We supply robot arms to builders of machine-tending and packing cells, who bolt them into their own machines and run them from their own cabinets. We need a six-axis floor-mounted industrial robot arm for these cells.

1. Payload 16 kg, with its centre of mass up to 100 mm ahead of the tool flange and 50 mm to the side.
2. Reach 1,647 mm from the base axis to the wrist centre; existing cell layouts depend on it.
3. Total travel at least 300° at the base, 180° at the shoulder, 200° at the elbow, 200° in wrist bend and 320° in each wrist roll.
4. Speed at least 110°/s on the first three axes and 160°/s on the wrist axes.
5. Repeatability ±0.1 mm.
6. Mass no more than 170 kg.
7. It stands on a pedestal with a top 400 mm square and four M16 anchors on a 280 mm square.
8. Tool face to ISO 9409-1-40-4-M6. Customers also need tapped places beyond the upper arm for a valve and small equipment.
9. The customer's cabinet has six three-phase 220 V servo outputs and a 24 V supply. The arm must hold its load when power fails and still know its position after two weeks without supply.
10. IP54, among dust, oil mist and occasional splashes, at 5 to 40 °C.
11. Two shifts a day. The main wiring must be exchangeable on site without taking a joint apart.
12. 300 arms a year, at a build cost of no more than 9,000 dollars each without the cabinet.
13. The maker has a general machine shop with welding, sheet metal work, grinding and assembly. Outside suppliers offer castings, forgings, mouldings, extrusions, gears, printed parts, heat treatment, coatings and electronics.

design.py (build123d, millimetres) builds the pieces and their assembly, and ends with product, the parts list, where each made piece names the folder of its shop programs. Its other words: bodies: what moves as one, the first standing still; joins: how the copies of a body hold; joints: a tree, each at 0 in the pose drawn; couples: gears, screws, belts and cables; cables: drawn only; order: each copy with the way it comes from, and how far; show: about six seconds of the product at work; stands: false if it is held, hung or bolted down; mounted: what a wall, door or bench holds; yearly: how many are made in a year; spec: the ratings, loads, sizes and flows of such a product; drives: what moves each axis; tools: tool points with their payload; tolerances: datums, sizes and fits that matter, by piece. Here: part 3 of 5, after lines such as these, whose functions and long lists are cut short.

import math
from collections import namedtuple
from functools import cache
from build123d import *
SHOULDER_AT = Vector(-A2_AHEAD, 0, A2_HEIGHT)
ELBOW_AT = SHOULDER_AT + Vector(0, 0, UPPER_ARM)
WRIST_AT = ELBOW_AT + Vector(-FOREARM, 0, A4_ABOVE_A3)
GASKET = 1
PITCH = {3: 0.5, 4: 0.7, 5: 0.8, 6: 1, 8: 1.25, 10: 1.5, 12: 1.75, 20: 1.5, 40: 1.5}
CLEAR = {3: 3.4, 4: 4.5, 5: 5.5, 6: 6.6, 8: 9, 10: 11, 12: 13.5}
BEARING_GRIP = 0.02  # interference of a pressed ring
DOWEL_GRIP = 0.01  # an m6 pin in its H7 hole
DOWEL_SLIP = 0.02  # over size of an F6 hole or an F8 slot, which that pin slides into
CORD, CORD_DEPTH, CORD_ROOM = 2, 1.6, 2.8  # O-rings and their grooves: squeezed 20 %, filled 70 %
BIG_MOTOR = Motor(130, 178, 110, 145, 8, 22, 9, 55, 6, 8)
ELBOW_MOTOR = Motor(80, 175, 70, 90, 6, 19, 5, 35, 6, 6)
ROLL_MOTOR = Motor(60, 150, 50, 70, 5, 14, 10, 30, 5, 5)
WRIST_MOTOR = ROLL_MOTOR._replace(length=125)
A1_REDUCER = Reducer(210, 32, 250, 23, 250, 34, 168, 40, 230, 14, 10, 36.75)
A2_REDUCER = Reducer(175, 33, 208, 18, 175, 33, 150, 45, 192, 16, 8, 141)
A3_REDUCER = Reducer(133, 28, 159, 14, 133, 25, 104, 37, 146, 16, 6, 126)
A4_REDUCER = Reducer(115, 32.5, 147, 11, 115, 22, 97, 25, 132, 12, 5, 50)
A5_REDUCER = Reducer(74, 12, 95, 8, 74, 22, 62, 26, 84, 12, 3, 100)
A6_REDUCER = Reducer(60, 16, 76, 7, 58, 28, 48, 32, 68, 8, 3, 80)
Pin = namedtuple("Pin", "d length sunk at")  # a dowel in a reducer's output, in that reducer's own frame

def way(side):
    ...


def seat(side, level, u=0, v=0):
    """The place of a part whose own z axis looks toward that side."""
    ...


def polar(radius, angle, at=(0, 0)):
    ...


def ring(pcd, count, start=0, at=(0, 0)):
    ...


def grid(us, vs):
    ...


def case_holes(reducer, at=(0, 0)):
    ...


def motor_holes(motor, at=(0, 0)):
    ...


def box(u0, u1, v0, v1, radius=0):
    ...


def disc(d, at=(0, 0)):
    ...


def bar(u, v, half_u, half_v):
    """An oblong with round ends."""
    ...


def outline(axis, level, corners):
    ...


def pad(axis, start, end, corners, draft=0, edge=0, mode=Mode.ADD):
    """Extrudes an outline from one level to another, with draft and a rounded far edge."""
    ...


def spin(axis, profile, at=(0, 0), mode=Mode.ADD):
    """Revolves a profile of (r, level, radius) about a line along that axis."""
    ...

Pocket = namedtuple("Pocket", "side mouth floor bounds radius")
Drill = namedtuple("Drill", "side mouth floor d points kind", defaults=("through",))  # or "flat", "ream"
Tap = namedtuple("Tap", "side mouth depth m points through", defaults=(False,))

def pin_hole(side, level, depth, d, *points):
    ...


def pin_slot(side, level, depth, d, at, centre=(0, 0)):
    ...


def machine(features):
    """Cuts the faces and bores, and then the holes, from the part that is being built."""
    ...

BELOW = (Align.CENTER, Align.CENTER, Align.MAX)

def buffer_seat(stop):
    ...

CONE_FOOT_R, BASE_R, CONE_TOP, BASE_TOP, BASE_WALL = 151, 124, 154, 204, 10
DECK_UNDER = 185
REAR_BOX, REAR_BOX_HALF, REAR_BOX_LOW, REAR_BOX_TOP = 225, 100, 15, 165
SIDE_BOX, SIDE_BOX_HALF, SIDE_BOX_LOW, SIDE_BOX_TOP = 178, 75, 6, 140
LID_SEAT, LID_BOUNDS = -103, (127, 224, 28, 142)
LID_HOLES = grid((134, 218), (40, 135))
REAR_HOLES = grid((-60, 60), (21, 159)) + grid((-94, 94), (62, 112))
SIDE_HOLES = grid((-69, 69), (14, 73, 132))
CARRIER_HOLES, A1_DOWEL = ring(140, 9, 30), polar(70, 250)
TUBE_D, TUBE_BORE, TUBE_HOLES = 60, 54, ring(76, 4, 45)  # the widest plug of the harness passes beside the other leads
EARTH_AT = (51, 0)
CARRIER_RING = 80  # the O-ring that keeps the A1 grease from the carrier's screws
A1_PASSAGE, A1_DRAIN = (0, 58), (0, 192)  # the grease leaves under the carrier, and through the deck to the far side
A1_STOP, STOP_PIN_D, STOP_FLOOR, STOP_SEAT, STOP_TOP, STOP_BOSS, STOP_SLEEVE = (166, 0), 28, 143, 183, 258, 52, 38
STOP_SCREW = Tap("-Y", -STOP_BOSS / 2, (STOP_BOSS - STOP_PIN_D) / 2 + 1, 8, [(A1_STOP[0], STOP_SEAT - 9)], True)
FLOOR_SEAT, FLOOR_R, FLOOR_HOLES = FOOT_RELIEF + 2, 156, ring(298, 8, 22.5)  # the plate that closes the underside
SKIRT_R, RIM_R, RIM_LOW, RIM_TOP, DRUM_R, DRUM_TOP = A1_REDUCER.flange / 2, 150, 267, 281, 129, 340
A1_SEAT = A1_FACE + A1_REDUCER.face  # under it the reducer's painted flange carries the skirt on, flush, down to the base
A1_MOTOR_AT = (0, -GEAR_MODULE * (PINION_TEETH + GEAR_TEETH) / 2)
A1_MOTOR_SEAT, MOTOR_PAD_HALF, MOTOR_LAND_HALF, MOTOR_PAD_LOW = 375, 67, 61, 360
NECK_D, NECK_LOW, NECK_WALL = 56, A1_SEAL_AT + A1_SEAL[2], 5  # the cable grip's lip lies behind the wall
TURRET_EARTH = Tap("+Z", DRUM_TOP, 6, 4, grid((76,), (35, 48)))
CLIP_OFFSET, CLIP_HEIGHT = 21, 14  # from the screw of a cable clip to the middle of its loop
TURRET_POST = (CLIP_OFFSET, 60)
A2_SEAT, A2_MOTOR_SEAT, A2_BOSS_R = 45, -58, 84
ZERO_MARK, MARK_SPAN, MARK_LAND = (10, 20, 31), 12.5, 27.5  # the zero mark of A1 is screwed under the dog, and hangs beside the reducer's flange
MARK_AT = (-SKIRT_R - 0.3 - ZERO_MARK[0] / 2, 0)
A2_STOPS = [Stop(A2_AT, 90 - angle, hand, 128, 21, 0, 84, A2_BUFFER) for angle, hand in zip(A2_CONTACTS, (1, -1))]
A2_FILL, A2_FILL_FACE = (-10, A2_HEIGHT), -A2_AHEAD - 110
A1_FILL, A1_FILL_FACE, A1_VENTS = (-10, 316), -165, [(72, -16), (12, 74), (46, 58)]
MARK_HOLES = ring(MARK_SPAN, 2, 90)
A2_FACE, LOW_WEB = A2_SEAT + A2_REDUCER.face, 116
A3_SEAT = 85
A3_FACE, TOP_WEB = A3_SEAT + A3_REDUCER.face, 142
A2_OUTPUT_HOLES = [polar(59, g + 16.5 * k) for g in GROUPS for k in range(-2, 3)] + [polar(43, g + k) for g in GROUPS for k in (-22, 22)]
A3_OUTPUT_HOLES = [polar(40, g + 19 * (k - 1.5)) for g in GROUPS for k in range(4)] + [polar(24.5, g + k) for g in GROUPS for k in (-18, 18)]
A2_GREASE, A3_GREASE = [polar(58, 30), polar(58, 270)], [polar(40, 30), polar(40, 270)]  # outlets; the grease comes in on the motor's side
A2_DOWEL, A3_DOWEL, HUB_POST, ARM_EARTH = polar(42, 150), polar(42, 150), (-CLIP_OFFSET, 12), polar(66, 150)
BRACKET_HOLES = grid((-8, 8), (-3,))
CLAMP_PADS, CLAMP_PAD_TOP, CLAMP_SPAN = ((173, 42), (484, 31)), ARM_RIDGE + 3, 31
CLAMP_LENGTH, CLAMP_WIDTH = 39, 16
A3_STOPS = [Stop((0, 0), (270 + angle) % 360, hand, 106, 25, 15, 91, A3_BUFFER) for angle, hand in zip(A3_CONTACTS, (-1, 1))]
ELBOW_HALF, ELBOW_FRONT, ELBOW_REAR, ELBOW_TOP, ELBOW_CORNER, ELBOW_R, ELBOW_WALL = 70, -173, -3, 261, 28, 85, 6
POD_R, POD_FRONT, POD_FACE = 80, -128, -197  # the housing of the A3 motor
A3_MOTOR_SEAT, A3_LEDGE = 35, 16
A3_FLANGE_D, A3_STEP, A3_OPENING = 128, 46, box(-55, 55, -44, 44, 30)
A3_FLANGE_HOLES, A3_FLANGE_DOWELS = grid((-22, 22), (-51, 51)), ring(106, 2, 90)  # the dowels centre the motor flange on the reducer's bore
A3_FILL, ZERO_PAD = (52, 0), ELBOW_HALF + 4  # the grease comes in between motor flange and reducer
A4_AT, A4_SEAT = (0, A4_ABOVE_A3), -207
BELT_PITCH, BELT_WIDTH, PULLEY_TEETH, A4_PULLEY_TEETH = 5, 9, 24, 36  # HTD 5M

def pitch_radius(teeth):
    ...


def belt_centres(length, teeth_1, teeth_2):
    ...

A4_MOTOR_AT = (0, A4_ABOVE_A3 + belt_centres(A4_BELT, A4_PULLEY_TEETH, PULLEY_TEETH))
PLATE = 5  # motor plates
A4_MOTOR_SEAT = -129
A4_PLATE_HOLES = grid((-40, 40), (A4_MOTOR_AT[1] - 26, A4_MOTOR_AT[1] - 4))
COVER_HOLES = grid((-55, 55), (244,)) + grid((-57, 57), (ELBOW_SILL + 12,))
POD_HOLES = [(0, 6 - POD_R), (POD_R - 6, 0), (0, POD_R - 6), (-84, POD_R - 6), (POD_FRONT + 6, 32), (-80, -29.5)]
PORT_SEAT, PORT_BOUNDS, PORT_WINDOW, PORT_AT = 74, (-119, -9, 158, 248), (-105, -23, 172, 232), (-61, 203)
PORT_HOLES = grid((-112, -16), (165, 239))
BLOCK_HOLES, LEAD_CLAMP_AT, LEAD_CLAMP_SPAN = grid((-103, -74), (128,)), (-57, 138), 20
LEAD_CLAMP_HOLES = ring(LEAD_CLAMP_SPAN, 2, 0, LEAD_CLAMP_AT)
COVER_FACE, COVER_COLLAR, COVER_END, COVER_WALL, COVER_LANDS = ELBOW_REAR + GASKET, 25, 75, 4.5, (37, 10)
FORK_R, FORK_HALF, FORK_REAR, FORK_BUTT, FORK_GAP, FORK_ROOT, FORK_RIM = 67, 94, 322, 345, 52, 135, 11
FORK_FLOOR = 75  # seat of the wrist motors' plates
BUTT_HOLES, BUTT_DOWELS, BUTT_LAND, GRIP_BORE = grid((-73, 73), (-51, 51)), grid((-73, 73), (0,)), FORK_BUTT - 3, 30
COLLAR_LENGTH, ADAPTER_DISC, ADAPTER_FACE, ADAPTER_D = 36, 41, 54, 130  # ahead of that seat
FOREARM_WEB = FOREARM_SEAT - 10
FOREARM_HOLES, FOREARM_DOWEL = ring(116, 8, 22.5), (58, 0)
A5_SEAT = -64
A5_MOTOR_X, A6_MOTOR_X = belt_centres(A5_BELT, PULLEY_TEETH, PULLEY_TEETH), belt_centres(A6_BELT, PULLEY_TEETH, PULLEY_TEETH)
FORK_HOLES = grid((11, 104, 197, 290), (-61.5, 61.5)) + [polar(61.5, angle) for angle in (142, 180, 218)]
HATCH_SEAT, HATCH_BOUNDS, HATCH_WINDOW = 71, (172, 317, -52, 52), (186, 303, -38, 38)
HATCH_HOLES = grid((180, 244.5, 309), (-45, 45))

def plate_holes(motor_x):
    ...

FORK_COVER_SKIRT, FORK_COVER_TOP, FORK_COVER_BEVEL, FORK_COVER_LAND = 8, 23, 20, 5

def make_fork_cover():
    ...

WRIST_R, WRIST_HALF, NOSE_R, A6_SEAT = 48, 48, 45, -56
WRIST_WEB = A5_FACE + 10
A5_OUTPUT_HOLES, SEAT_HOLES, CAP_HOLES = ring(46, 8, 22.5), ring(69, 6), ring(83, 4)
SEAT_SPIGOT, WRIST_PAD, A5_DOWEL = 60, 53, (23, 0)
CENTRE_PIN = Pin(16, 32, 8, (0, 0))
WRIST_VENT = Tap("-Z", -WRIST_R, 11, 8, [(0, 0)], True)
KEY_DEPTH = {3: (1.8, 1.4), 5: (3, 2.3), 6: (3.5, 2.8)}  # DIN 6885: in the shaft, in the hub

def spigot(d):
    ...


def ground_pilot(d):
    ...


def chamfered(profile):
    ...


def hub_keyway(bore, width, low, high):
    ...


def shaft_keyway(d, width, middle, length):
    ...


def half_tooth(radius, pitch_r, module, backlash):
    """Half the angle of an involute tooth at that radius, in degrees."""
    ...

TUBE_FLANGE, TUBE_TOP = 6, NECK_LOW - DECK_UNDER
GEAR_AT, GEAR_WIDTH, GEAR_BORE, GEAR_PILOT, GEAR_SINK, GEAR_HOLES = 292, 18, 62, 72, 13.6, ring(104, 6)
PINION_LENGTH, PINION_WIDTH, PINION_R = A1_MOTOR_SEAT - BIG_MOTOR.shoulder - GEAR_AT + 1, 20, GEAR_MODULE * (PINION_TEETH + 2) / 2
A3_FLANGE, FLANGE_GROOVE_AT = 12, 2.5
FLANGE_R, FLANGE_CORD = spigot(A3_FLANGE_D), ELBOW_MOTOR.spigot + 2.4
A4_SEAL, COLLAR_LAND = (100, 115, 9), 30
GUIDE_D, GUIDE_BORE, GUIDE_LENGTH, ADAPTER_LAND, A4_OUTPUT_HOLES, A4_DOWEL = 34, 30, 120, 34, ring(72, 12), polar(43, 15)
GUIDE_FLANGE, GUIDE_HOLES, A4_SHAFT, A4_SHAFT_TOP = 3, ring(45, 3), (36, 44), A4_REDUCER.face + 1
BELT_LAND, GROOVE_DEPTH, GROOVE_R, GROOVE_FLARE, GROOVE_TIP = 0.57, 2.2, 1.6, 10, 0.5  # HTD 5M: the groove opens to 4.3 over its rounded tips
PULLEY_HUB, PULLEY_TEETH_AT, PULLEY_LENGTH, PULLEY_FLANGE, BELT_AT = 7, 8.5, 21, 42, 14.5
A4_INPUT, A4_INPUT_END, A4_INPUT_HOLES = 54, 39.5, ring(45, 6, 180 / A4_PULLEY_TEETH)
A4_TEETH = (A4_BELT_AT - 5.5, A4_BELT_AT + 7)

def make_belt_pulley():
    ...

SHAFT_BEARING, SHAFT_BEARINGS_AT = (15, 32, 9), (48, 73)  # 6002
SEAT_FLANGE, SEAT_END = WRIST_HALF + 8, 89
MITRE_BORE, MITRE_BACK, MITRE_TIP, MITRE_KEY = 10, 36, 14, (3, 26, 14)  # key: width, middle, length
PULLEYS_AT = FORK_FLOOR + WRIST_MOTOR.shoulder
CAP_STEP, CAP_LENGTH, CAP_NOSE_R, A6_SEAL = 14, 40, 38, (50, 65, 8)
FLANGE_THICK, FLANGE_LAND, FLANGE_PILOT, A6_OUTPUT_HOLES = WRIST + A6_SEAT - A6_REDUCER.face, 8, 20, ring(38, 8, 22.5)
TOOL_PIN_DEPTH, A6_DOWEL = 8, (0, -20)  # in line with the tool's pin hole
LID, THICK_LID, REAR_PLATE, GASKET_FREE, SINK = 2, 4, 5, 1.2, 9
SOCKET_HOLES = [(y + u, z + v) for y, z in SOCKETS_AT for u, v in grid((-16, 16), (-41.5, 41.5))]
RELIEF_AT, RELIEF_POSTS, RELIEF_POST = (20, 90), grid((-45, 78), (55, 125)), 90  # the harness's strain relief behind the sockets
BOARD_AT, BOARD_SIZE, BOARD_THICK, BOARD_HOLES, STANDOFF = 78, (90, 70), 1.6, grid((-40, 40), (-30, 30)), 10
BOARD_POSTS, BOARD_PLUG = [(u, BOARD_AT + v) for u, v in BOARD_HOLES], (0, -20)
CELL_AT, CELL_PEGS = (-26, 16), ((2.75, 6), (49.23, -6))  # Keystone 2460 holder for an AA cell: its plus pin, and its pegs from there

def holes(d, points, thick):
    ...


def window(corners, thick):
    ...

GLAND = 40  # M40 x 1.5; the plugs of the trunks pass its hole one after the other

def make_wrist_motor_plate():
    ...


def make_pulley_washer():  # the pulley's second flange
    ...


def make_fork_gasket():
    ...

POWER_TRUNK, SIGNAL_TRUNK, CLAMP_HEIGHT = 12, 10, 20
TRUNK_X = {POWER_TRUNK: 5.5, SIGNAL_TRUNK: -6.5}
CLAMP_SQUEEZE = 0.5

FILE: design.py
CLAMP_CUTS = [Pocket("+Z", 0, CLAMP_SQUEEZE - SIGNAL_TRUNK, (-11.5, 11.5, -CLAMP_WIDTH, CLAMP_WIDTH), 6),
              Pocket("+Z", CLAMP_SQUEEZE - SIGNAL_TRUNK, CLAMP_SQUEEZE - POWER_TRUNK, (-1, 11.5, -CLAMP_WIDTH, CLAMP_WIDTH), 6), Tap("+Z", 0, 12, 4, grid((-CLAMP_SPAN / 2, CLAMP_SPAN / 2), (0,)))]


def make_cable_clamp():  # squeezes the trunks against the inside of the upper arm
    with BuildPart() as clamp:
        Box(CLAMP_LENGTH, CLAMP_WIDTH, CLAMP_HEIGHT, align=BELOW)
        machine(CLAMP_CUTS)
    return clamp.part


# The leads that pass A4: across, place in the guide tube, and place in the lead clamp.
WRIST_LEADS = {"A5 power": (6, 4, 4, 16), "A5 encoder": (5, 4, -4, -16), "A6 power": (6, -4, 4, 8), "A6 encoder": (5, -4, -4, -8)}
LEAD_CLAMP = (32, 45, 15)
LEAD_CLAMP_CUTS = [*[Pocket("+Z", 0, CLAMP_SQUEEZE - d, (-LEAD_CLAMP[0] / 2 - d, LEAD_CLAMP[0] / 2 + d, at - d / 2, at + d / 2), d / 2) for d, _, _, at in WRIST_LEADS.values()],
                   Tap("+Z", 0, LEAD_CLAMP[2], 4, ring(LEAD_CLAMP_SPAN, 2), True)]


def make_lead_clamp():  # squeezes each of the wrist's leads against the inside of the elbow, so that no twist reaches their plugs
    with BuildPart() as clamp:
        Box(*LEAD_CLAMP, align=BELOW)
        machine(LEAD_CLAMP_CUTS)
    return clamp.part


BRACKET, BRACKET_BEND, BRACKET_HALF, BRACKET_TOE, BRACKET_TOP, BRACKET_WING = 3, 3, 16, 11, 78, -30
BRACKET_HEEL, BRACKET_KNEE, BRACKET_CLIP = BRACKET_BEND - CLIP_HEIGHT, BRACKET + BRACKET_BEND, (-CLIP_OFFSET, BRACKET_TOP - 8)  # the bend runs from the heel to the knee
BRACKET_FOOT = [(-BRACKET_HALF, BRACKET_HEEL, 0), (-BRACKET_HALF, BRACKET_TOE, 6), (BRACKET_HALF, BRACKET_TOE, 6), (BRACKET_HALF, BRACKET_HEEL, 0)]
BRACKET_LEG = [(BRACKET_HALF, BRACKET_KNEE, 0), (BRACKET_HALF, BRACKET_TOP, 5), (BRACKET_WING, BRACKET_TOP, 5), (BRACKET_WING, 60, 5), (-BRACKET_HALF, 40, 10), (-BRACKET_HALF, BRACKET_KNEE, 0)]


def make_trunk_bracket():  # its clip leads the trunks out along A3
    with BuildPart() as bracket:
        pad("Z", 0, BRACKET, BRACKET_FOOT)
        revolve(outline("Y", BRACKET_HEEL, box(-BRACKET_HALF, BRACKET_HALF, 0, BRACKET)), Axis((0, BRACKET_HEEL, BRACKET_KNEE), way("-X")), 90)
        pad("Y", -CLIP_HEIGHT, -CLIP_HEIGHT - BRACKET, BRACKET_LEG)
        machine([Drill("+Z", BRACKET, 0, CLEAR[5], flipped(BRACKET_HOLES)), Drill("+Y", -CLIP_HEIGHT, -CLIP_HEIGHT - BRACKET, CLEAR[6], [BRACKET_CLIP])])
    return bracket.part


# ---------------------------------------------------------------- bought parts, to their outer sizes
HEADS = {3: (5.5, 2.5), 4: (7, 3), 5: (8.5, 4), 6: (10, 5), 8: (13, 6), 10: (16, 8), 12: (18, 10)}  # across, key


def socket(key, top, depth):
    pad("Z", top, top - depth, ring(key / math.cos(math.radians(30)), 6), mode=Mode.SUBTRACT)


@cache
def make_screw(standard, m, length):
    r, (head, key) = m / 2, HEADS[m]
    tip = [(0, -length), (r - 0.12 * m, -length), (r, 0.12 * m - length)]
    crown, top, key = {"ISO4762": ([(r, 0), (head / 2, 0), (head / 2, 0.9 * m), (0.45 * head, m)], m, key),
                       "ISO7380": ([(r, 0), (0.95 * m, 0), (0.95 * m, 0.1 * m), (0.7 * m, 0.4 * m), (0.4 * m, 0.55 * m)], 0.55 * m, 0.63 * m),
                       "ISO10642": ([(r, -0.62 * m), (1.12 * m, 0)], 0, 0.63 * m),
                       "ISO4026": ([(r, 0)], 0, r)}[standard]
    with BuildPart() as screw:
        spin("Z", [*tip, *crown, (0, top)])
        socket(key, top, 0.45 * m)
    return screw.part


def threads(m, level, depth, points):
    """Tapped holes along z, for the list of pieces."""
    return [{"male": False, "d": m, "pitch": PITCH[m], "from": [u, v, level], "to": [u, v, level + depth]} for u, v in points]


def tapped(listed):
    machine([Drill("+Z" if t["to"][2] < t["from"][2] else "-Z", t["from"][2], t["to"][2], t["d"], [t["from"][:2]]) for t in listed])


def cord_groove(d, middle):
    spin("Z", box(d / 2 - CORD_DEPTH, d / 2 + 1, middle - CORD_ROOM / 2, middle + CORD_ROOM / 2), mode=Mode.SUBTRACT)


def make_o_ring(bore):
    with BuildPart() as seal:
        Torus((bore + CORD) / 2, CORD / 2)
    return seal.part


def motor_flange(motor):
    return {130: 12, 80: 10, 60: 8}[motor.frame]


def key_length(motor):
    return {22: 40, 19: 25, 14: 16}[motor.shaft]


Plug = namedtuple("Plug", "thread pitch ring shell length")  # the length counts from the socket's collar
SOCKET_COLLAR, SOCKET_DEPTH, PLUG_NOSE = 8, 7.5, 6


def coupling(plug, place, male):
    """The thread between a plug and its socket."""
    return {"male": male, "d": plug.thread, "pitch": plug.pitch, "from": list(place.position), "to": list((place * Pos(0, 0, -(PLUG_NOSE if male else SOCKET_DEPTH))).position)}


@cache
def socket_collar(plug):
    r = plug.thread / 2
    with BuildPart() as collar:
        spin("Z", [(0, -SOCKET_COLLAR - 1), (r + 2, -SOCKET_COLLAR - 1), (r + 2, 0), (r, 0), (r, -SOCKET_DEPTH), (0, -SOCKET_DEPTH)])
        pad("Z", -SOCKET_DEPTH, -2, box(r - 3, r - 1.5, -1, 1))  # the key
    return collar.part


@cache
def make_plug(plug):
    r = plug.thread / 2
    with BuildPart() as part:
        spin("Z", chamfered([(0, -PLUG_NOSE), (r, -PLUG_NOSE, 0.5), (r, 0), (plug.ring / 2, 0), (plug.ring / 2, plug.length / 3, 0.5), (plug.shell / 2, plug.length / 3), (plug.shell / 2, plug.length, 2), (0, plug.length)]))
        pad("Z", -PLUG_NOSE, -1.5, box(r - 3.2, r - 1.3, -1.2, 1.2), mode=Mode.SUBTRACT)
    return part.part


BIG_CAP, BIG_FLUTE, BIG_RIB = (76, 44), 39, 18  # encoder cap; each corner has a flute with a round rib in it
POWER_PLUG, ENCODER_PLUG = Plug(36, 1.5, 42, 40, 20), Plug(23, 1, 30, 28, 20)
BIG_SOCKETS = {POWER_PLUG: (100, 84), ENCODER_PLUG: (200, 50)}  # behind the flange, and out from the axis
BIG_THREADS = [coupling(plug, seat("+X", out, 0, -behind), False) for plug, (behind, out) in BIG_SOCKETS.items()]
SMALL_PLUGS, PLUG_HEIGHT = (50, 16), 10  # ahead of the tail

@cache
def make_motor(motor):
    """The flange lies on z = 0, and the plugs on +x."""
    half, notch = motor.frame / 2, BIG_FLUTE if motor is BIG_MOTOR else motor.pcd / 2 * math.sqrt(0.5) - HEADS[motor.screw][0] / 2 - 1
    with BuildPart() as case:
        pad("Z", 0, -motor.length, box(-half, half, -half, half, motor.frame / 9))
        for x, y in grid((-1, 1), (-1, 1)):
            pad("Z", -motor_flange(motor), -motor.length, [(x * notch, y * notch, motor.screw), (x * (half + 1), y * notch), (x * (half + 1), y * (half + 1)), (x * notch, y * (half + 1))], mode=Mode.SUBTRACT)
        pad("Z", 0, 6 if motor is BIG_MOTOR else 3, disc(2 * ground_pilot(motor.spigot)))
        if motor is BIG_MOTOR:
            pad("Z", -motor.length, -motor.length - BIG_CAP[1], disc(BIG_CAP[0]), 0, 3)
            for at in grid((-notch, notch), (-notch, notch)):
                pad("Z", -motor_flange(motor), -motor.length, disc(BIG_RIB, at))
            for plug, (behind, out) in BIG_SOCKETS.items():
                pad("X", 25, out - SOCKET_COLLAR, disc(plug.ring + 2, (0, -behind)))
                add(seat("+X", out, 0, -behind) * socket_collar(plug))
        else:
            for ahead in SMALL_PLUGS:
                pad("X", half - 1, half + PLUG_HEIGHT, box(-11, 11, ahead - motor.length - 10, ahead - motor.length + 10, 2))
        machine([Drill("+Z", 0, -motor_flange(motor), CLEAR[motor.screw], motor_holes(motor)), Drill("+Z", 6, -30, motor.shaft + 4.1, [(0, 0)])])
    return case.part


def rotor_thread(motor):
    return threads(motor.end_screw, motor.reach, -3 * motor.end_screw, [(0, 0)])


@cache
def make_rotor(motor):
    r = motor.shaft / 2 - 0.01
    with BuildPart() as rotor:
        spin("Z", chamfered([(0, -29.9), (motor.shaft / 2 + 2, -29.9), (motor.shaft / 2 + 2, motor.shoulder), (r, motor.shoulder), (r, motor.reach, 0.5), (0, motor.reach)]))
        machine([shaft_keyway(motor.shaft, motor.key, (motor.shoulder + motor.reach) / 2, key_length(motor))])
        tapped(rotor_thread(motor))
    return rotor.part


@cache
def make_key(width, length):
    with BuildPart() as key:
        pad("X", 0, width, bar(0, 0, width / 2, length / 2))
    return key.part


def make_reducer_case(unit, bore, floor=None, sealed=False, fit=ground_pilot, dowels=()):
    """A strain wave unit is closed behind its output by a wall that carries the input shaft; a cycloidal one is open."""
    inside = [(unit.output / 2 + 0.1, floor), (bore / 2, floor)] if floor is not None else [(unit.output / 2 + 0.1, -unit.depth + 6), (bore / 2, -unit.depth + 6)]
    pilot, nose, sunk = fit(unit.pilot), fit(unit.nose_d), unit.nose_d == unit.flange
    flange = [(nose, 0)] if sunk else [(spigot(unit.flange), 0), (spigot(unit.flange), unit.thick, 0.5), (nose, unit.thick)]
    with BuildPart() as case:
        spin("Z", chamfered([(bore / 2, -unit.depth), (pilot, -unit.depth, 0.8), (pilot, 0), *flange, (nose, unit.nose, 0.8), (unit.output / 2 + 0.1, unit.nose), *inside]))
        if sealed:
            cord_groove(unit.pilot, -6)
        holes(CLEAR[unit.screw], case_holes(unit), unit.thick)
        if dowels:
            machine([pin_hole("-Z", 0, 6, 5, *dowels)])
        if sunk:
            machine([Drill("+Z", unit.nose, unit.thick, HEADS[unit.screw][0] + 1, case_holes(unit), "flat")])
    return case.part


def make_reducer_output(unit, low, inside, listed, pin, grease=(), slotted=False):
    """inside: the bore's corners, from the output face down. slotted: the dowel stands in the link, and slides in here."""
    pin_seat = pin_slot("+Z", unit.face, pin.sunk, pin.d + DOWEL_SLIP, pin.at) if slotted else pin_hole("+Z", unit.face, pin.sunk, pin.d, pin.at)
    with BuildPart() as output:
        spin("Z", chamfered([(inside[-1][0], low), (spigot(unit.output), low), (spigot(unit.output), unit.face, 0.5), *inside]))
        tapped(listed)
        machine([pin_seat, Drill("+Z", unit.face, low, unit.screw, grease)])
    return output.part


def flipped(points):
    return [(u, -v) for u, v in points]


A1_PIN, A2_PIN, A3_PIN = Pin(8, 20, 11, *flipped([A1_DOWEL])), Pin(8, 20, 10, *flipped([A2_DOWEL])), Pin(6, 16, 8, *flipped([A3_DOWEL]))
A4_PIN, A5_PIN, A6_PIN = Pin(5, 16, 7, A4_DOWEL), Pin(4, 14, 6, A5_DOWEL), Pin(4, 12, 6, A6_DOWEL)


@cache
def make_dowel(d, length):
    with BuildPart() as dowel:
        spin("Z", chamfered([(0, 0), ((d + DOWEL_GRIP) / 2, 0, d / 10), ((d + DOWEL_GRIP) / 2, length, d / 10), (0, length)]))
    return dowel.part


def make_centre_pin():  # its thread takes a puller
    with BuildPart() as pin:
        add(make_dowel(CENTRE_PIN.d, CENTRE_PIN.length))
        machine([Tap("+Z", CENTRE_PIN.length, 12, 8, [(0, 0)])])
    return pin.part


CENTRE_RECESS_R = (CENTRE_PIN.d + DOWEL_SLIP) / 2
CENTRE_RECESS = [(CENTRE_RECESS_R, A5_REDUCER.face, 0.5), (CENTRE_RECESS_R, A5_REDUCER.face - CENTRE_PIN.sunk), (0, A5_REDUCER.face - CENTRE_PIN.sunk)]
A1_THREADS = threads(12, A1_REDUCER.face, -24, flipped(CARRIER_HOLES))
A2_THREADS = threads(8, A2_REDUCER.face, -18, flipped(A2_OUTPUT_HOLES))
A3_THREADS = threads(6, A3_REDUCER.face, -13, flipped(A3_OUTPUT_HOLES))
A4_THREADS = threads(5, A4_REDUCER.face, -7.5, A4_OUTPUT_HOLES)
A5_THREADS = threads(4, A5_REDUCER.face, -8, A5_OUTPUT_HOLES)
A6_THREADS = threads(3, A6_REDUCER.face, -8, A6_OUTPUT_HOLES)
SLEEVE_FACE = A1_SEAT - GEAR_AT
SLEEVE_THREADS = threads(6, SLEEVE_FACE, 12, GEAR_HOLES)
A4_INPUT_THREADS = threads(4, -A4_INPUT_END, 4.5, flipped(A4_INPUT_HOLES))
A5_ORIGIN = A5_SEAT - A5_REDUCER.thick  # it seats on the front of its flange
A5_SHOULDER = -PULLEYS_AT - A5_ORIGIN
A5_INPUT_THREAD = threads(5, A5_SHOULDER - PULLEY_LENGTH + 1, 15, [(0, 0)])


def make_input_sleeve():
    """The hollow input gear of the A1 reducer."""
    with BuildPart() as sleeve:
        spin("Z", chamfered([(GEAR_BORE / 2, SLEEVE_FACE - 3), (spigot(GEAR_PILOT), SLEEVE_FACE - 3, 0.5), (spigot(GEAR_PILOT), SLEEVE_FACE), (60, SLEEVE_FACE), (60, SLEEVE_FACE + 12), (38, SLEEVE_FACE + 12), (38, 0), (GEAR_BORE / 2, 0)]))
        tapped(SLEEVE_THREADS)
    return sleeve.part


A2_INPUT, A3_INPUT = (36, 60, 22, 95), (30, 38, 18, 55)  # sleeve across and 3 short of its end, stem across and its end, from the motor's flange


def make_input_gear(motor, sizes):
    """The input gear of a cycloidal reducer."""
    sleeve, step, stem, end = sizes
    with BuildPart() as gear:
        spin("Z", chamfered([(motor.shaft / 2, motor.shoulder, 0.5), (sleeve / 2, motor.shoulder), (sleeve / 2, step + 3), (stem / 2, step + 3), (stem / 2, end, 1), (CLEAR[motor.end_screw] / 2, end),
                             (CLEAR[motor.end_screw] / 2, motor.reach + 1), (motor.shaft / 2, motor.reach + 1)]))
        hub_keyway(motor.shaft, motor.key, motor.shoulder, motor.reach + 1)
    return gear.part


def make_hollow_input():
    bore, outside = A4_SHAFT[0] / 2, A4_SHAFT[1] / 2
    with BuildPart() as shaft:
        spin("Z", chamfered([(bore, -A4_INPUT_END), (spigot(A4_INPUT), -A4_INPUT_END, 0.5), (spigot(A4_INPUT), -A4_REDUCER.depth - 0.1), (outside, -A4_REDUCER.depth - 0.1), (outside, A4_SHAFT_TOP), (bore, A4_SHAFT_TOP)]))
        tapped(A4_INPUT_THREADS)
    return shaft.part


def make_input_shaft(d, shoulder, length, key, listed=()):
    with BuildPart() as shaft:
        spin("Z", chamfered([(0, shoulder - length), (d / 2 - 0.01, shoulder - length, 0.5), (d / 2 - 0.01, shoulder), (9, shoulder), (9, 4), (0, 4)]))
        machine([shaft_keyway(d, key[0], shoulder - key[1], key[2])])
        tapped(listed)
    return shaft.part


MITRE_MODULE, MITRE_TEETH, MITRE_FACE, MITRE_SCREW_AT = 1.5, 24, 8, 30
MITRE_THREAD = [{"male": False, "d": 4, "pitch": 0.7, "from": [0, 11, MITRE_SCREW_AT], "to": [0, MITRE_BORE / 2, MITRE_SCREW_AT]}]


@cache
def make_mitre_gear():
    """The apex lies at the origin, and the hub toward +z."""
    r = MITRE_MODULE * MITRE_TEETH / 2
    cone = r * math.sqrt(2)
    toe, root = 1 - MITRE_FACE / cone, 1.25 * MITRE_MODULE / math.sqrt(2)
    flank = [polar(cone + h, half_tooth(cone + h, cone, MITRE_MODULE, 0.12)) for h in (-1.6 * MITRE_MODULE, -0.8 * MITRE_MODULE, 0, MITRE_MODULE / 2, MITRE_MODULE)]
    heel = [Vector(r + (u - cone) / math.sqrt(2), v, r - (u - cone) / math.sqrt(2)) for u, v in flank + flipped(flank[::-1])]
    tooth = Solid.make_loft([Wire.make_polygon([p * size for p in heel]) for size in (1, toe)], ruled=True)
    with BuildPart() as gear:
        near, far = toe - 0.02, 1.02
        spin("Z", [(MITRE_BORE / 2, (r + root) * near), ((r - root) * near, (r + root) * near), ((r - root) * far, (r + root) * far), (14, 23), (11, 23), (11, MITRE_BACK), (MITRE_BORE / 2, MITRE_BACK)])
        with PolarLocations(0, MITRE_TEETH):
            add(tooth)
        hub_keyway(MITRE_BORE, MITRE_KEY[0], 0, MITRE_BACK)
        machine([Drill("+Y", 11, 0, 4, [(0, MITRE_SCREW_AT)])])
    return gear.part


def make_belt(length, teeth_1, teeth_2):
    """Pulley 1 stands at the origin and pulley 2 on +x; a tooth lies at the back of pulley 1."""
    r1, r2, centres = pitch_radius(teeth_1), pitch_radius(teeth_2), belt_centres(length, teeth_1, teeth_2)
    lean = math.asin((r1 - r2) / centres)
    wrap, run = r1 * (math.pi / 2 + lean), centres * math.cos(lean)

    def along(s, out):
        if s > length / 2:
            return flipped([along(length - s, out)])[0]
        if s < wrap:
            return polar(r1 + out, 180 - math.degrees(s / r1))
        if s < wrap + run:
            return polar(s - wrap, -math.degrees(lean), polar(r1 + out, 90 - math.degrees(lean)))
        return polar(r2 + out, math.degrees((length / 2 - s) / r2), (centres, 0))

    flank = ((1.8, 0), (1.44, 0.97), (1.07, 1.6), (0.58, 1.94))
    tooth = [(-u, depth) for u, depth in flank] + [(0, 2.06), *flank[::-1]]
    inside = [along((k * BELT_PITCH + u) % length, -BELT_LAND - depth) for k in range(length // BELT_PITCH) for u, depth in tooth]
    a, b, c, d, e, f = [Vector(*along(s, 1.2)) for s in (length - wrap, 0, wrap, wrap + run, length / 2, length - wrap - run)]
    back = Wire([Edge.make_three_point_arc(a, b, c), Edge.make_line(c, d), Edge.make_three_point_arc(d, e, f), Edge.make_line(f, a)])
    with BuildPart() as belt:
        extrude(Pos(0, 0, -BELT_WIDTH / 2) * Face(back, [Wire.make_polygon(inside)]), amount=BELT_WIDTH, dir=(0, 0, 1))
    return belt.part


def raceway(bore, outside, width, play=0):
    """The outside of a bearing's inner ring, with the groove that the balls run in."""
    land = bore / 2 + 0.16 * (outside - bore) + play
    return [(land, 0.3 * width + play), (land - 0.1 * width, 0.4 * width + play), (land - 0.1 * width, 0.6 * width - play), (land, 0.7 * width - play)]


@cache
def make_inner_ring(bore, outside, width):
    groove = raceway(bore, outside, width)
    with BuildPart() as part:
        spin("Z", [(bore / 2, 0, 0.5), (groove[0][0], 0), *groove, (groove[0][0], width), (bore / 2, width, 0.5)])
    return part.part


def make_outer_ring(bore, outside, width):
    """With the balls and their seals, which are set back from the faces."""
    balls, outer = raceway(bore, outside, width, 0.04), outside / 2 - 0.14 * (outside - bore)
    with BuildPart() as part:
        spin("Z", [(balls[0][0], 0.3), (outer, 0.3), (outer, 0), (outside / 2, 0, 0.5), (outside / 2, width, 0.5), (outer, width), (outer, width - 0.3), (balls[0][0], width - 0.3), *balls[::-1]])
    return part.part


def make_lip_seal(shaft, outside, width):
    r, h = shaft / 2, (outside - shaft) / 2
    with BuildPart() as seal:
        spin("Z", [(r + a * h, b * width) for a, b in ((0.93, 0), (1, 0.1), (1, 0.9), (0.93, 1), (0.74, 1), (0.72, 0.28), (0.3, 0.28), (0.34, 0.9), (0.2, 0.95), (-0.02, 0.72), (0.18, 0.28), (0.2, 0))])
    return seal.part


def make_circlip(bore, outside, thick, lugs):
    """lugs: the diameter to which they reach, inward or outward."""
    with BuildPart() as clip:
        spin("Z", box(bore / 2, outside / 2, 0, thick))
        pad("Z", 0, thick, box(*sorted((lugs / 2, (bore + outside) / 4)), -6, 6, 1))
        window(box(0, outside, -2, 2), thick)
    return clip.part


def stud(m, length):
    return [{"male": True, "d": m, "pitch": PITCH[m], "from": [0, 0, 0], "to": [0, 0, -length]}]


def make_buffer(buffer):
    with BuildPart() as part:
        spin("Z", chamfered([(0, -buffer.stud), (buffer.m / 2, -buffer.stud, 1), (buffer.m / 2, 0), (buffer.d / 2, 0), (buffer.d / 2, buffer.length, 1.5), (0, buffer.length)]))
    return part.part


@cache
def make_ring(bore, outside, thick):
    """A washer, a sealing ring or a length of tube."""
    with BuildPart() as part:
        pad("Z", 0, thick, disc(outside))
        holes(bore, [(0, 0)], thick)
    return part.part


def make_access_plug():  # DIN 908 M20 x 1.5
    with BuildPart() as plug:
        spin("Z", chamfered([(0, -14), (10, -14, 1), (10, 0), (12.5, 0), (12.5, 4, 0.5), (0, 4)]))
        socket(10, 4, 7.5)
    return plug.part


def make_blanking_plug():
    with BuildPart() as plug:
        spin("Z", [(0, -2), (1.3, -2), (2.2, 0), (1.76, 0), (1.76, LID), (2.8, LID), (2.8, LID + 0.8, 0.5), (0, LID + 0.8)])
    return plug.part


GLAND_HEAD, GLAND_GRIP, GLAND_THREAD, GLAND_NUT = 18, 12, 12, 7
GLAND_NUT_THREAD = threads(GLAND, 0, GLAND_NUT, [(0, 0)])


def make_port_gland():  # its rubber insert grips both trunks
    with BuildPart() as gland:
        spin("Z", [(0, GLAND_HEAD - GLAND_GRIP), (16.5, GLAND_HEAD - GLAND_GRIP), (16.5, -GLAND_THREAD, 1), (GLAND / 2, -GLAND_THREAD, 1), (GLAND / 2, 0), (24, 0), (24, GLAND_HEAD, 5), (0, GLAND_HEAD)])
        machine([Drill("+Z", GLAND_HEAD, 0, d, [(x, 0)]) for d, x in TRUNK_X.items()])
    return gland.part


# The leads that pass A1: across, and place in the cable tube.
LEADS = {"power trunk": (POWER_TRUNK, TRUNK_X[POWER_TRUNK], 12), "signal trunk": (SIGNAL_TRUNK, TRUNK_X[SIGNAL_TRUNK], 12), "A1 power": (9, 13, -5), "A1 encoder": (6, 6, -14),
         "A2 power": (9, -13, -4), "A2 encoder": (6, -4, -14), "earth": (4, 0, -2)}
GRIP_D, GRIP_LOW, GRIP_TOP = NECK_D + 0.6, -NECK_WALL - 1.5, 3


def make_cable_grip():
    with BuildPart() as grip:
        spin("Z", chamfered([(0, GRIP_LOW), (NECK_D / 2 + 1.8, GRIP_LOW, 1), (NECK_D / 2 + 1.8, -NECK_WALL), (GRIP_D / 2, -NECK_WALL), (GRIP_D / 2, 0), (32, 0), (32, GRIP_TOP, 1), (0, GRIP_TOP)]))
        machine([Drill("+Z", GRIP_TOP, GRIP_LOW, d, [(x, y)]) for d, x, y in LEADS.values()])
    return grip.part


def make_lead_grip():
    with BuildPart() as grip:
        spin("Z", chamfered([(0, -8), (GRIP_BORE / 2 + 0.35, -8, 1), (GRIP_BORE / 2 + 0.35, 0), (18, 0), (18, 2, 0.5), (0, 2)]))
        machine([Drill("+Z", 2, -8, d, [(y, -z)]) for d, y, z, _ in WRIST_LEADS.values()])
    return grip.part


LUG_THICK, LUG_LENGTH, LOCK_WASHER = 0.8, 15, 0.5


def make_earth_lug():  # DIN 46234 4-2.5; the barrel lies toward -y
    with BuildPart() as lug:
        pad("Z", 0, LUG_THICK, disc(8))
        pad("Z", 0, LUG_THICK, box(-2, 2, -LUG_LENGTH, 0))
        pad("Y", -LUG_LENGTH, 6 - LUG_LENGTH, disc(4.5, (0, 2.4)))
        holes(4.3, [(0, 0)], LUG_THICK)
    return lug.part


def make_backup_cell():  # an AA cell in its holder, from the plus pin; the pegs grip the battery board
    with BuildPart() as cell:
        pad("Z", 0, 8, box(-2.5, 54.5, -8.3, 8.3))
        for u in (-2.5, 51):
            pad("Z", 0, 14, box(u, u + 3.5, -8.3, 8.3))
        pad("X", 0.75, 51.25, disc(14.5, (0, 8.5)))
        for peg in CELL_PEGS:
            pad("Z", 1, -1.5, disc(2.64 + BEARING_GRIP, peg))
    return cell.part


SOCKET_BACK = 22


def make_socket():
    with BuildPart() as housing:
        pad("Z", 0, 4, box(-21.5, 21.5, -46.5, 46.5, 4))
        pad("Z", 4, 27, box(-21.5, 21.5, -36, 36, 5))
        pad("Z", 27, 16, box(-17.5, 17.5, -31, 31, 2), mode=Mode.SUBTRACT)
        pad("Z", 0, -SOCKET_BACK, box(-17, 17, -29, 29, 2))
        holes(CLEAR[4], grid((-16, 16), (-41.5, 41.5)), 4)
    return housing.part


BLOCK, BLOCK_DEPTH = (-132, -44, 98, 172), 42
LEAD_PLUG, POWER_TRUNK_PLUG, SIGNAL_TRUNK_PLUG = Plug(12, 1, 15, 13, 36), Plug(27, 1, 32, 26, 52), Plug(16, 0.75, 20, 18, 48)
SOCKET_ROWS, SOCKET_PITCH = {163: ("A4 encoder", "A4 power", "A5 power", "A6 power"), 107: ("A3 encoder", "A3 power", "A5 encoder", "A6 encoder")}, 22
LEAD_SOCKETS = {name: (LEAD_PLUG, seat("+Z", BLOCK_DEPTH + SOCKET_COLLAR, BLOCK[1] - (k + 0.5) * SOCKET_PITCH, row)) for row, names in SOCKET_ROWS.items() for k, name in enumerate(names)}
BLOCK_SOCKETS = {**LEAD_SOCKETS, "power trunk": (POWER_TRUNK_PLUG, seat("+X", BLOCK[1] + SOCKET_COLLAR, 126, 25)), "signal trunk": (SIGNAL_TRUNK_PLUG, seat("+X", BLOCK[1] + SOCKET_COLLAR, 158, 12))}


BLOCK_THREADS, SOCKET_THREADS = threads(4, 0, 13, BLOCK_HOLES), [coupling(plug, place, False) for plug, place in BLOCK_SOCKETS.values()]


def make_junction():
    with BuildPart() as block:
        pad("Z", 0, BLOCK_DEPTH, box(*BLOCK, 2), 0, 0.5)
        add([place * socket_collar(plug) for plug, place in BLOCK_SOCKETS.values()])
        tapped(BLOCK_THREADS)
    return block.part


CLIP_FOOT, CLIP_WIDTH, CLIP_STUD = 2, 15, 9
CLIP_POSTS = {"Turret post": 25, "Shoulder post": 85}
EARTH_SLEEVE, SLEEVE_AT = (4, 9, 25), (-1.3, 7.4)  # squeezed by 1 mm between the trunks and a clip's lining, it grips the earth wire ahead of each lug


def make_cable_clip():  # DIN 3016, lined with rubber; its loop lies toward +x
    with BuildPart() as clip:
        pad("Z", 0, CLIP_FOOT, box(-7.5, CLIP_OFFSET, -CLIP_WIDTH / 2 + 1, CLIP_WIDTH / 2 - 1, 2))
        pad("Y", -CLIP_WIDTH / 2, CLIP_WIDTH / 2, disc(2 * CLIP_HEIGHT - 1, (CLIP_OFFSET, CLIP_HEIGHT)))
        machine([Drill("+Y", CLIP_WIDTH / 2, -CLIP_WIDTH / 2, 22.5, [(CLIP_OFFSET, CLIP_HEIGHT)]), Drill("+Z", CLIP_FOOT, 0, 6.4, [(0, 0)])])
    return clip.part


def post_thread(length):
    return threads(6, length, -12, [(0, 0)])


def make_clip_post(length):
    with BuildPart() as post:
        add(make_standoff(10, length, post_thread(length)))
        pad("Z", 0, -CLIP_STUD, disc(6))
    return post.part


STANDOFF_THREADS = threads(3, 0, STANDOFF, [(0, 0)])
POST_THREADS = threads(5, 0, 12, [(0, 0)]) + threads(5, RELIEF_POST, -12, [(0, 0)])


def make_standoff(flats, length, listed):
    with BuildPart() as post:
        pad("Z", 0, length, ring(flats / math.cos(math.radians(30)), 6))
        tapped(listed)
    return post.part


# ---------------------------------------------------------------- places
def turn(angle):
    return Rot(0, 0, angle)


def lift(z):
    return Pos(0, 0, z)


def key_place(d, width, middle):
    return Pos(d / 2 - KEY_DEPTH[width][0], 0, middle)


def motor_key(motor):
    return key_place(motor.shaft, motor.key, (motor.shoulder + motor.reach) / 2)


def under_lid(side, level):
    """The place of a gasket, squeezed between a face at that level and its lid."""
    return seat(side, level) * lift((GASKET - GASKET_FREE) / 2)


FLIP = Rot(180, 0, 0)
ARM, ELBOW, FORK = Pos(SHOULDER_AT), Pos(ELBOW_AT), Pos(WRIST_AT)
A1_UNIT = seat("-Z", A1_SEAT)
MARK_SEAT = seat("-Z", A1_SEAT, *MARK_AT)
A2_UNIT = ARM * seat("+Y", A2_SEAT)
A3_UNIT = ELBOW * seat("+Y", A3_SEAT)
A4_UNIT = ELBOW * seat("-X", A4_SEAT, *A4_AT)
A5_UNIT = FORK * seat("+Y", A5_ORIGIN)
A6_UNIT = FORK * seat("-X", A6_SEAT)
A1_DRIVE = seat("-Z", A1_MOTOR_SEAT, *A1_MOTOR_AT)
A2_DRIVE = ARM * seat("+Y", A2_MOTOR_SEAT) * turn(90)
A3_DRIVE = ELBOW * seat("+Y", A3_MOTOR_SEAT) * turn(180)
A4_DRIVE = ELBOW * seat("-X", A4_MOTOR_SEAT, *A4_MOTOR_AT) * turn(90)
A5_DRIVE = FORK * seat("-Y", -FORK_FLOOR, A5_MOTOR_X, 0) * turn(90)
A6_DRIVE = FORK * seat("+Y", FORK_FLOOR, A6_MOTOR_X, 0) * turn(-90)
A1_SHAFT = A1_DRIVE * turn(-90)  # a tooth of the pinion faces a gap of the centre gear
CROSS = FORK * seat("+Y", 0)
A6_MITRE = FORK * seat("-X", 0) * turn(180 / MITRE_TEETH)
A6_INPUT = A6_UNIT * turn(180 / MITRE_TEETH)
A4_PULLEY = A4_UNIT * lift(-A4_INPUT_END) * FLIP
PULLEYS = [A5_DRIVE * lift(WRIST_MOTOR.shoulder), A6_DRIVE * lift(WRIST_MOTOR.shoulder), FORK * seat("-Y", -PULLEYS_AT), CROSS * lift(PULLEYS_AT), A4_DRIVE * lift(ROLL_MOTOR.shoulder)]
BOARD_LEVEL = SIDE_BOX + GASKET - STANDOFF
JUNCTION = ELBOW * seat("-Y", ELBOW_HALF - ELBOW_WALL - 0.5)
EARTHS = [seat("-Z", DECK_UNDER, *EARTH_AT) * turn(180), *[seat("+Z", DRUM_TOP, *at) * turn(-90) for at in TURRET_EARTH.points], ARM * seat("+Y", LOW_WEB, *ARM_EARTH)]
POST_FEET = [seat("+Z", DRUM_TOP, *TURRET_POST) * turn(180), ARM * seat("+Y", LOW_WEB, *HUB_POST)]
BRACKET_SEAT = ELBOW * seat("+Y", TOP_WEB)
CLIPS = [*[foot * lift(length) for foot, length in zip(POST_FEET, CLIP_POSTS.values())], BRACKET_SEAT * seat("+Y", -CLIP_HEIGHT, *BRACKET_CLIP)]
CLIP_HEADINGS = ("+Y", "+Z", "+Y")
PORT = ELBOW * seat("+Y", PORT_SEAT + GASKET + LID, *PORT_AT) * turn(30)  # the two trunks lie flat near the middle of the range of A3
LEAD_CLAMP_SEAT = ELBOW * seat("-Y", ELBOW_WALL - ELBOW_HALF, *LEAD_CLAMP_AT)
BUFFER_SEATS = [buffer_seat(stop) for stop in A2_STOPS] + [ELBOW * buffer_seat(stop) for stop in A3_STOPS]


def on(frame, side, level, points):
    return [frame * seat(side, level, u, v) for u, v in points]


def raised(places, by):
    return [place * lift(by) for place in places]


def behind_motor(drive, motor):
    return on(drive, "-Z", -motor_flange(motor), motor_holes(motor))


def round_case(frame, unit):
    return on(frame, "+Z", unit.thick, case_holes(unit))


def in_clip(k, x, sink):
    """A place in the loop of a cable clip, looking along the leads: x across the arm, and sink toward the clip's foot."""
    return Pos((CLIPS[k] * Pos(CLIP_OFFSET, 0, CLIP_HEIGHT - sink)).position + Vector(x, 0, 0)) * seat(CLIP_HEADINGS[k], 0)


def motor_socket(drive, plug):
    behind, out = BIG_SOCKETS[plug]
    return drive * seat("+X", out, 0, -behind)


def plug_of(name):
    plug, place = BLOCK_SOCKETS[name]
    return JUNCTION * place * make_plug(plug)


def dowel(frame, unit, pin):
    return frame * seat("+Z", unit.face - pin.sunk + 0.5, *pin.at) * make_dowel(pin.d, pin.length)


CAP, BUTTON, SUNK, SET = "ISO4762", "ISO7380", "ISO10642", "ISO4026"
HOME = Location()
SOCKET_FACE, RELIEF_BACK = REAR_BOX + GASKET + REAR_PLATE, REAR_BOX + GASKET - RELIEF_POST - PLATE
SEALING_RING, PLUG_RING, NYLON_WASHER = 1, 1.5, 0.5
POST_SEATS, STANDOFF_SEATS = on(HOME, "+X", SOCKET_FACE, RELIEF_POSTS), on(HOME, "+Y", SIDE_BOX + GASKET + LID, BOARD_POSTS)
FLANGE_SEATS, JUNCTION_SEATS = on(ELBOW, "+Y", A3_MOTOR_SEAT + A3_FLANGE, A3_FLANGE_HOLES), on(ELBOW, "+Y", ELBOW_HALF + 3, BLOCK_HOLES)
LEAD_CLAMP_SEATS = on(ELBOW, "-Y", -ELBOW_HALF, LEAD_CLAMP_HOLES)
# Cap screws are class 12.9. Every screw and plug is set with thread locker, which also seals the tapped holes that go through.
# The foundry heat treats the A356 castings to T6. A screw that holds a link or a reducer in them has two diameters of thread or more,
# and every screw in or on aluminium is tightened as if it were class 8.8: M3 1.2, M4 2.8, M5 5.5, M6 9.5, M8 23 N m.
# The reducers' output faces, clear of their grease ways, and the joints of the forearm and the wrist body get liquid sealant
# name: the body that carries them, standard, size, length, places
SCREWS = {
    "Carrier screw": ("base", CAP, 12, 35, on(HOME, "-Z", DECK_UNDER, CARRIER_HOLES)),
    "Cable tube screw": ("base", CAP, 4, 12, on(HOME, "-Z", DECK_UNDER - TUBE_FLANGE, TUBE_HOLES)),
    "Base earth screw": ("base", CAP, 4, 8, [EARTHS[0] * lift(LOCK_WASHER + LUG_THICK)]),
    "Floor plate screw": ("base", BUTTON, 4, 10, on(HOME, "-Z", FLOOR_SEAT - GASKET - LID, FLOOR_HOLES)),
    "Base lid screw": ("base", BUTTON, 4, 10, on(HOME, "-Y", LID_SEAT - GASKET - LID, LID_HOLES)),
    "Battery lid screw": ("base", BUTTON, 4, 10, on(HOME, "+Y", SIDE_BOX + GASKET + LID, SIDE_HOLES)),
    "Connector plate screw": ("base", BUTTON, 4, 12, on(HOME, "+X", SOCKET_FACE, REAR_HOLES)),
    "Socket screw": ("base", BUTTON, 4, 10, on(HOME, "+X", SOCKET_FACE + 4, SOCKET_HOLES)),
    "Relief post screw": ("base", BUTTON, 5, 12, raised(POST_SEATS, SEALING_RING)),
    "Relief plate screw": ("base", BUTTON, 5, 12, on(HOME, "-X", RELIEF_BACK, RELIEF_POSTS)),
    "Stop pin screw": ("base", SET, 8, 12, on(HOME, "-Y", -spigot(STOP_PIN_D) - 11.99, STOP_SCREW.points)),
    "A1 drain plug": ("base", SET, 8, 10, on(HOME, "+Y", BASE_R - 1, [A1_DRAIN])),
    "Standoff screw": ("base", BUTTON, 3, 6, raised(STANDOFF_SEATS, NYLON_WASHER)),
    "Board screw": ("base", BUTTON, 3, 6, on(HOME, "-Y", BOARD_LEVEL - BOARD_THICK, BOARD_POSTS)),
    "A1 case screw": ("turret", CAP, 10, 40, round_case(A1_UNIT, A1_REDUCER)),

    "Zero mark screw": ("turret", CAP, 3, 35, on(MARK_SEAT, "+Z", MARK_LAND, MARK_HOLES)),
    "A1 motor screw": ("turret", CAP, 8, 25, behind_motor(A1_DRIVE, BIG_MOTOR)),
    "A1 grease plug": ("turret", SET, 10, 10, on(HOME, "-Y", A1_FILL_FACE + 2, [A1_FILL])),
    "A1 vent plug": ("turret", SET, 8, 10, on(HOME, "+Z", DRUM_TOP, A1_VENTS)),
    "Turret earth screw": ("turret", CAP, 4, 6, raised(EARTHS[1:3], LOCK_WASHER + LUG_THICK)),
    "Turret clip screw": ("turret", BUTTON, 6, 12, raised(CLIPS[:1], CLIP_FOOT)),
    "Centre gear screw": ("A1 gear", SUNK, 6, 25, on(HOME, "+Z", GEAR_AT + GEAR_WIDTH - 0.08, GEAR_HOLES)),
    "Pinion screw": ("A1 rotor", CAP, 8, 55, [A1_SHAFT * lift(BIG_MOTOR.shoulder + PINION_LENGTH + PLATE)]),
    "A2 case screw": ("turret", CAP, 8, 35, round_case(A2_UNIT, A2_REDUCER)),
    "A2 motor screw": ("turret", CAP, 8, 25, behind_motor(A2_DRIVE, BIG_MOTOR)),
    "A2 grease plug": ("turret", SET, 10, 10, on(HOME, "-X", A2_FILL_FACE + 2, [A2_FILL])),
    "A2 gear screw": ("A2 rotor", CAP, 8, 60, [A2_DRIVE * lift(A2_INPUT[3])]),
    "A2 output screw": ("upper arm", CAP, 8, 40, on(ARM, "+Y", LOW_WEB, A2_OUTPUT_HOLES)),
    "A3 output screw": ("upper arm", CAP, 6, 30, on(ELBOW, "+Y", TOP_WEB, A3_OUTPUT_HOLES)),
    "Arm grease plug": ("upper arm", SET, 8, 10, on(ARM, "+Y", LOW_WEB, A2_GREASE) + on(ELBOW, "+Y", TOP_WEB, A3_GREASE)),
    "Arm earth screw": ("upper arm", CAP, 4, 8, raised(EARTHS[3:], LOCK_WASHER + LUG_THICK)),
    "Arm clip screw": ("upper arm", BUTTON, 6, 12, raised(CLIPS[1:], CLIP_FOOT)),
    "Bracket screw": ("upper arm", CAP, 5, 12, on(ELBOW, "+Y", TOP_WEB + BRACKET, BRACKET_HOLES)),
    "Clamp screw": ("upper arm", BUTTON, 4, 20, on(ARM, "+Y", CLAMP_PAD_TOP, grid((-CLAMP_SPAN / 2, CLAMP_SPAN / 2), [z for z, _ in CLAMP_PADS]))),
    "Motor flange screw": ("elbow", CAP, 5, 25, raised(FLANGE_SEATS, SEALING_RING)),
    "A3 grease plug": ("elbow", SET, 8, 10, on(ELBOW, "+X", ELBOW_R, [A3_FILL])),
    "Lead clamp screw": ("elbow", BUTTON, 4, 20, raised(LEAD_CLAMP_SEATS, SEALING_RING)),
    "A3 case screw": ("elbow", CAP, 6, 30, round_case(A3_UNIT, A3_REDUCER)),
    "A3 motor screw": ("elbow", CAP, 6, 20, behind_motor(A3_DRIVE, ELBOW_MOTOR)),
    "A3 gear screw": ("A3 rotor", CAP, 6, 35, [A3_DRIVE * lift(A3_INPUT[3])]),
    "A4 case screw": ("elbow", CAP, 5, 40, on(A4_UNIT, "+Z", COLLAR_LAND, case_holes(A4_REDUCER))),
    "A4 motor screw": ("elbow", CAP, 5, 14, behind_motor(A4_DRIVE, ROLL_MOTOR)),
    "A4 plate screw": ("elbow", CAP, 5, 16, on(ELBOW, "+X", A4_MOTOR_SEAT, A4_PLATE_HOLES)),
    "Junction screw": ("elbow", BUTTON, 4, 20, raised(JUNCTION_SEATS, SEALING_RING)),
    "Motor lid screw": ("elbow", SUNK, 4, 12, on(ELBOW, "-Y", POD_FACE - GASKET - THICK_LID, POD_HOLES)),
    "Port plate screw": ("elbow", BUTTON, 4, 8, on(ELBOW, "+Y", PORT_SEAT + GASKET + LID, PORT_HOLES)),
    "Upper cover screw": ("elbow", CAP, 5, 50, on(ELBOW, "+X", COVER_LANDS[0], COVER_HOLES[:2])),
    "Lower cover screw": ("elbow", CAP, 5, 25, on(ELBOW, "+X", COVER_LANDS[1], COVER_HOLES[2:])),
    "Hollow pulley screw": ("A4 input", CAP, 4, 25, on(A4_PULLEY, "+Z", A4_TEETH[1], A4_INPUT_HOLES)),
    "Adapter screw": ("forearm", CAP, 5, 16, on(A4_UNIT, "+Z", ADAPTER_LAND, A4_OUTPUT_HOLES)),
    "Guide tube screw": ("forearm", BUTTON, 3, 8, on(A4_UNIT, "+Z", ADAPTER_FACE + GUIDE_FLANGE, GUIDE_HOLES)),
    "Forearm screw": ("forearm", CAP, 6, 20, on(FORK, "-X", FOREARM_WEB, FOREARM_HOLES)),
    "Butt screw": ("forearm", CAP, 8, 25, on(FORK, "+X", BUTT_LAND, BUTT_HOLES)),
    "A5 case screw": ("forearm", CAP, 3, 14, on(FORK, "-Y", A5_ORIGIN, case_holes(A5_REDUCER))),
    "A5 motor screw": ("forearm", CAP, 5, 14, behind_motor(A5_DRIVE, WRIST_MOTOR)),
    "A6 motor screw": ("forearm", CAP, 5, 14, behind_motor(A6_DRIVE, WRIST_MOTOR)),
    "A5 plate screw": ("forearm", CAP, 5, 12, on(FORK, "-Y", -FORK_FLOOR - PLATE, plate_holes(A5_MOTOR_X))),
    "A6 plate screw": ("forearm", CAP, 5, 12, on(FORK, "+Y", FORK_FLOOR + PLATE, plate_holes(A6_MOTOR_X))),
    "Near cover screw": ("forearm", CAP, 4, 12, on(FORK, "-Y", -FORK_HALF - GASKET - FORK_COVER_LAND, FORK_HOLES)),
    "Far cover screw": ("forearm", CAP, 4, 12, on(FORK, "+Y", FORK_HALF + GASKET + FORK_COVER_LAND, FORK_HOLES)),
    "Hatch screw": ("forearm", SUNK, 4, 10, on(FORK, "+Z", HATCH_SEAT + GASKET + THICK_LID, HATCH_HOLES)),
    "A5 output screw": ("wrist", CAP, 4, 16, on(FORK, "+Y", WRIST_WEB, A5_OUTPUT_HOLES)),
    "Bearing seat screw": ("wrist", CAP, 4, 16, on(FORK, "+Y", SEAT_FLANGE, SEAT_HOLES)),
    "A6 case screw": ("wrist", CAP, 3, 16, round_case(A6_UNIT, A6_REDUCER)),
    "Wrist cap screw": ("wrist", CAP, 3, 20, on(A6_UNIT, "+Z", CAP_STEP, CAP_HOLES)),
    "Wrist grease plug": ("wrist", SET, 8, 10, on(FORK, "+Z", WRIST_PAD, [(0, 0)])),
    "Wrist vent plug": ("wrist", SET, 8, 8, on(FORK, "-Z", 0.5 - WRIST_R, WRIST_VENT.points)),
    "Tool flange screw": ("flange", CAP, 3, 14, on(A6_UNIT, "+Z", A6_REDUCER.face + FLANGE_LAND, A6_OUTPUT_HOLES)),
}


def screws(name):
    _, standard, m, length, places = SCREWS[name]
    return [place * make_screw(standard, m, length) for place in places]


def all_of(name):
    return [f"{name}-{k + 1}" for k in range(len(SCREWS[name][4]))]


O_RINGS = {  # bore, as fitted
    **{name: d - 2 * CORD_DEPTH for name, d in (("A1", A1_REDUCER.pilot), ("A2", A2_REDUCER.pilot), ("A3", A3_REDUCER.pilot), ("Flange", A3_FLANGE_D))},
    "Motor": BIG_MOTOR.spigot, "Tube": TUBE_D, "Carrier": CARRIER_RING - 2 * CORD, "A3 motor": FLANGE_CORD + CORD_ROOM - CORD}

if __name__ == "__main__":
    fork_cover, fork_gasket, pulley, washer = make_fork_cover(), make_fork_gasket(), make_belt_pulley(), make_pulley_washer()
    motor_plate, clamp, clip, grip = make_wrist_motor_plate(), make_cable_clamp(), make_cable_clip(), make_cable_grip()
    supply_socket, shaft_bearing = make_socket(), make_outer_ring(*SHAFT_BEARING)
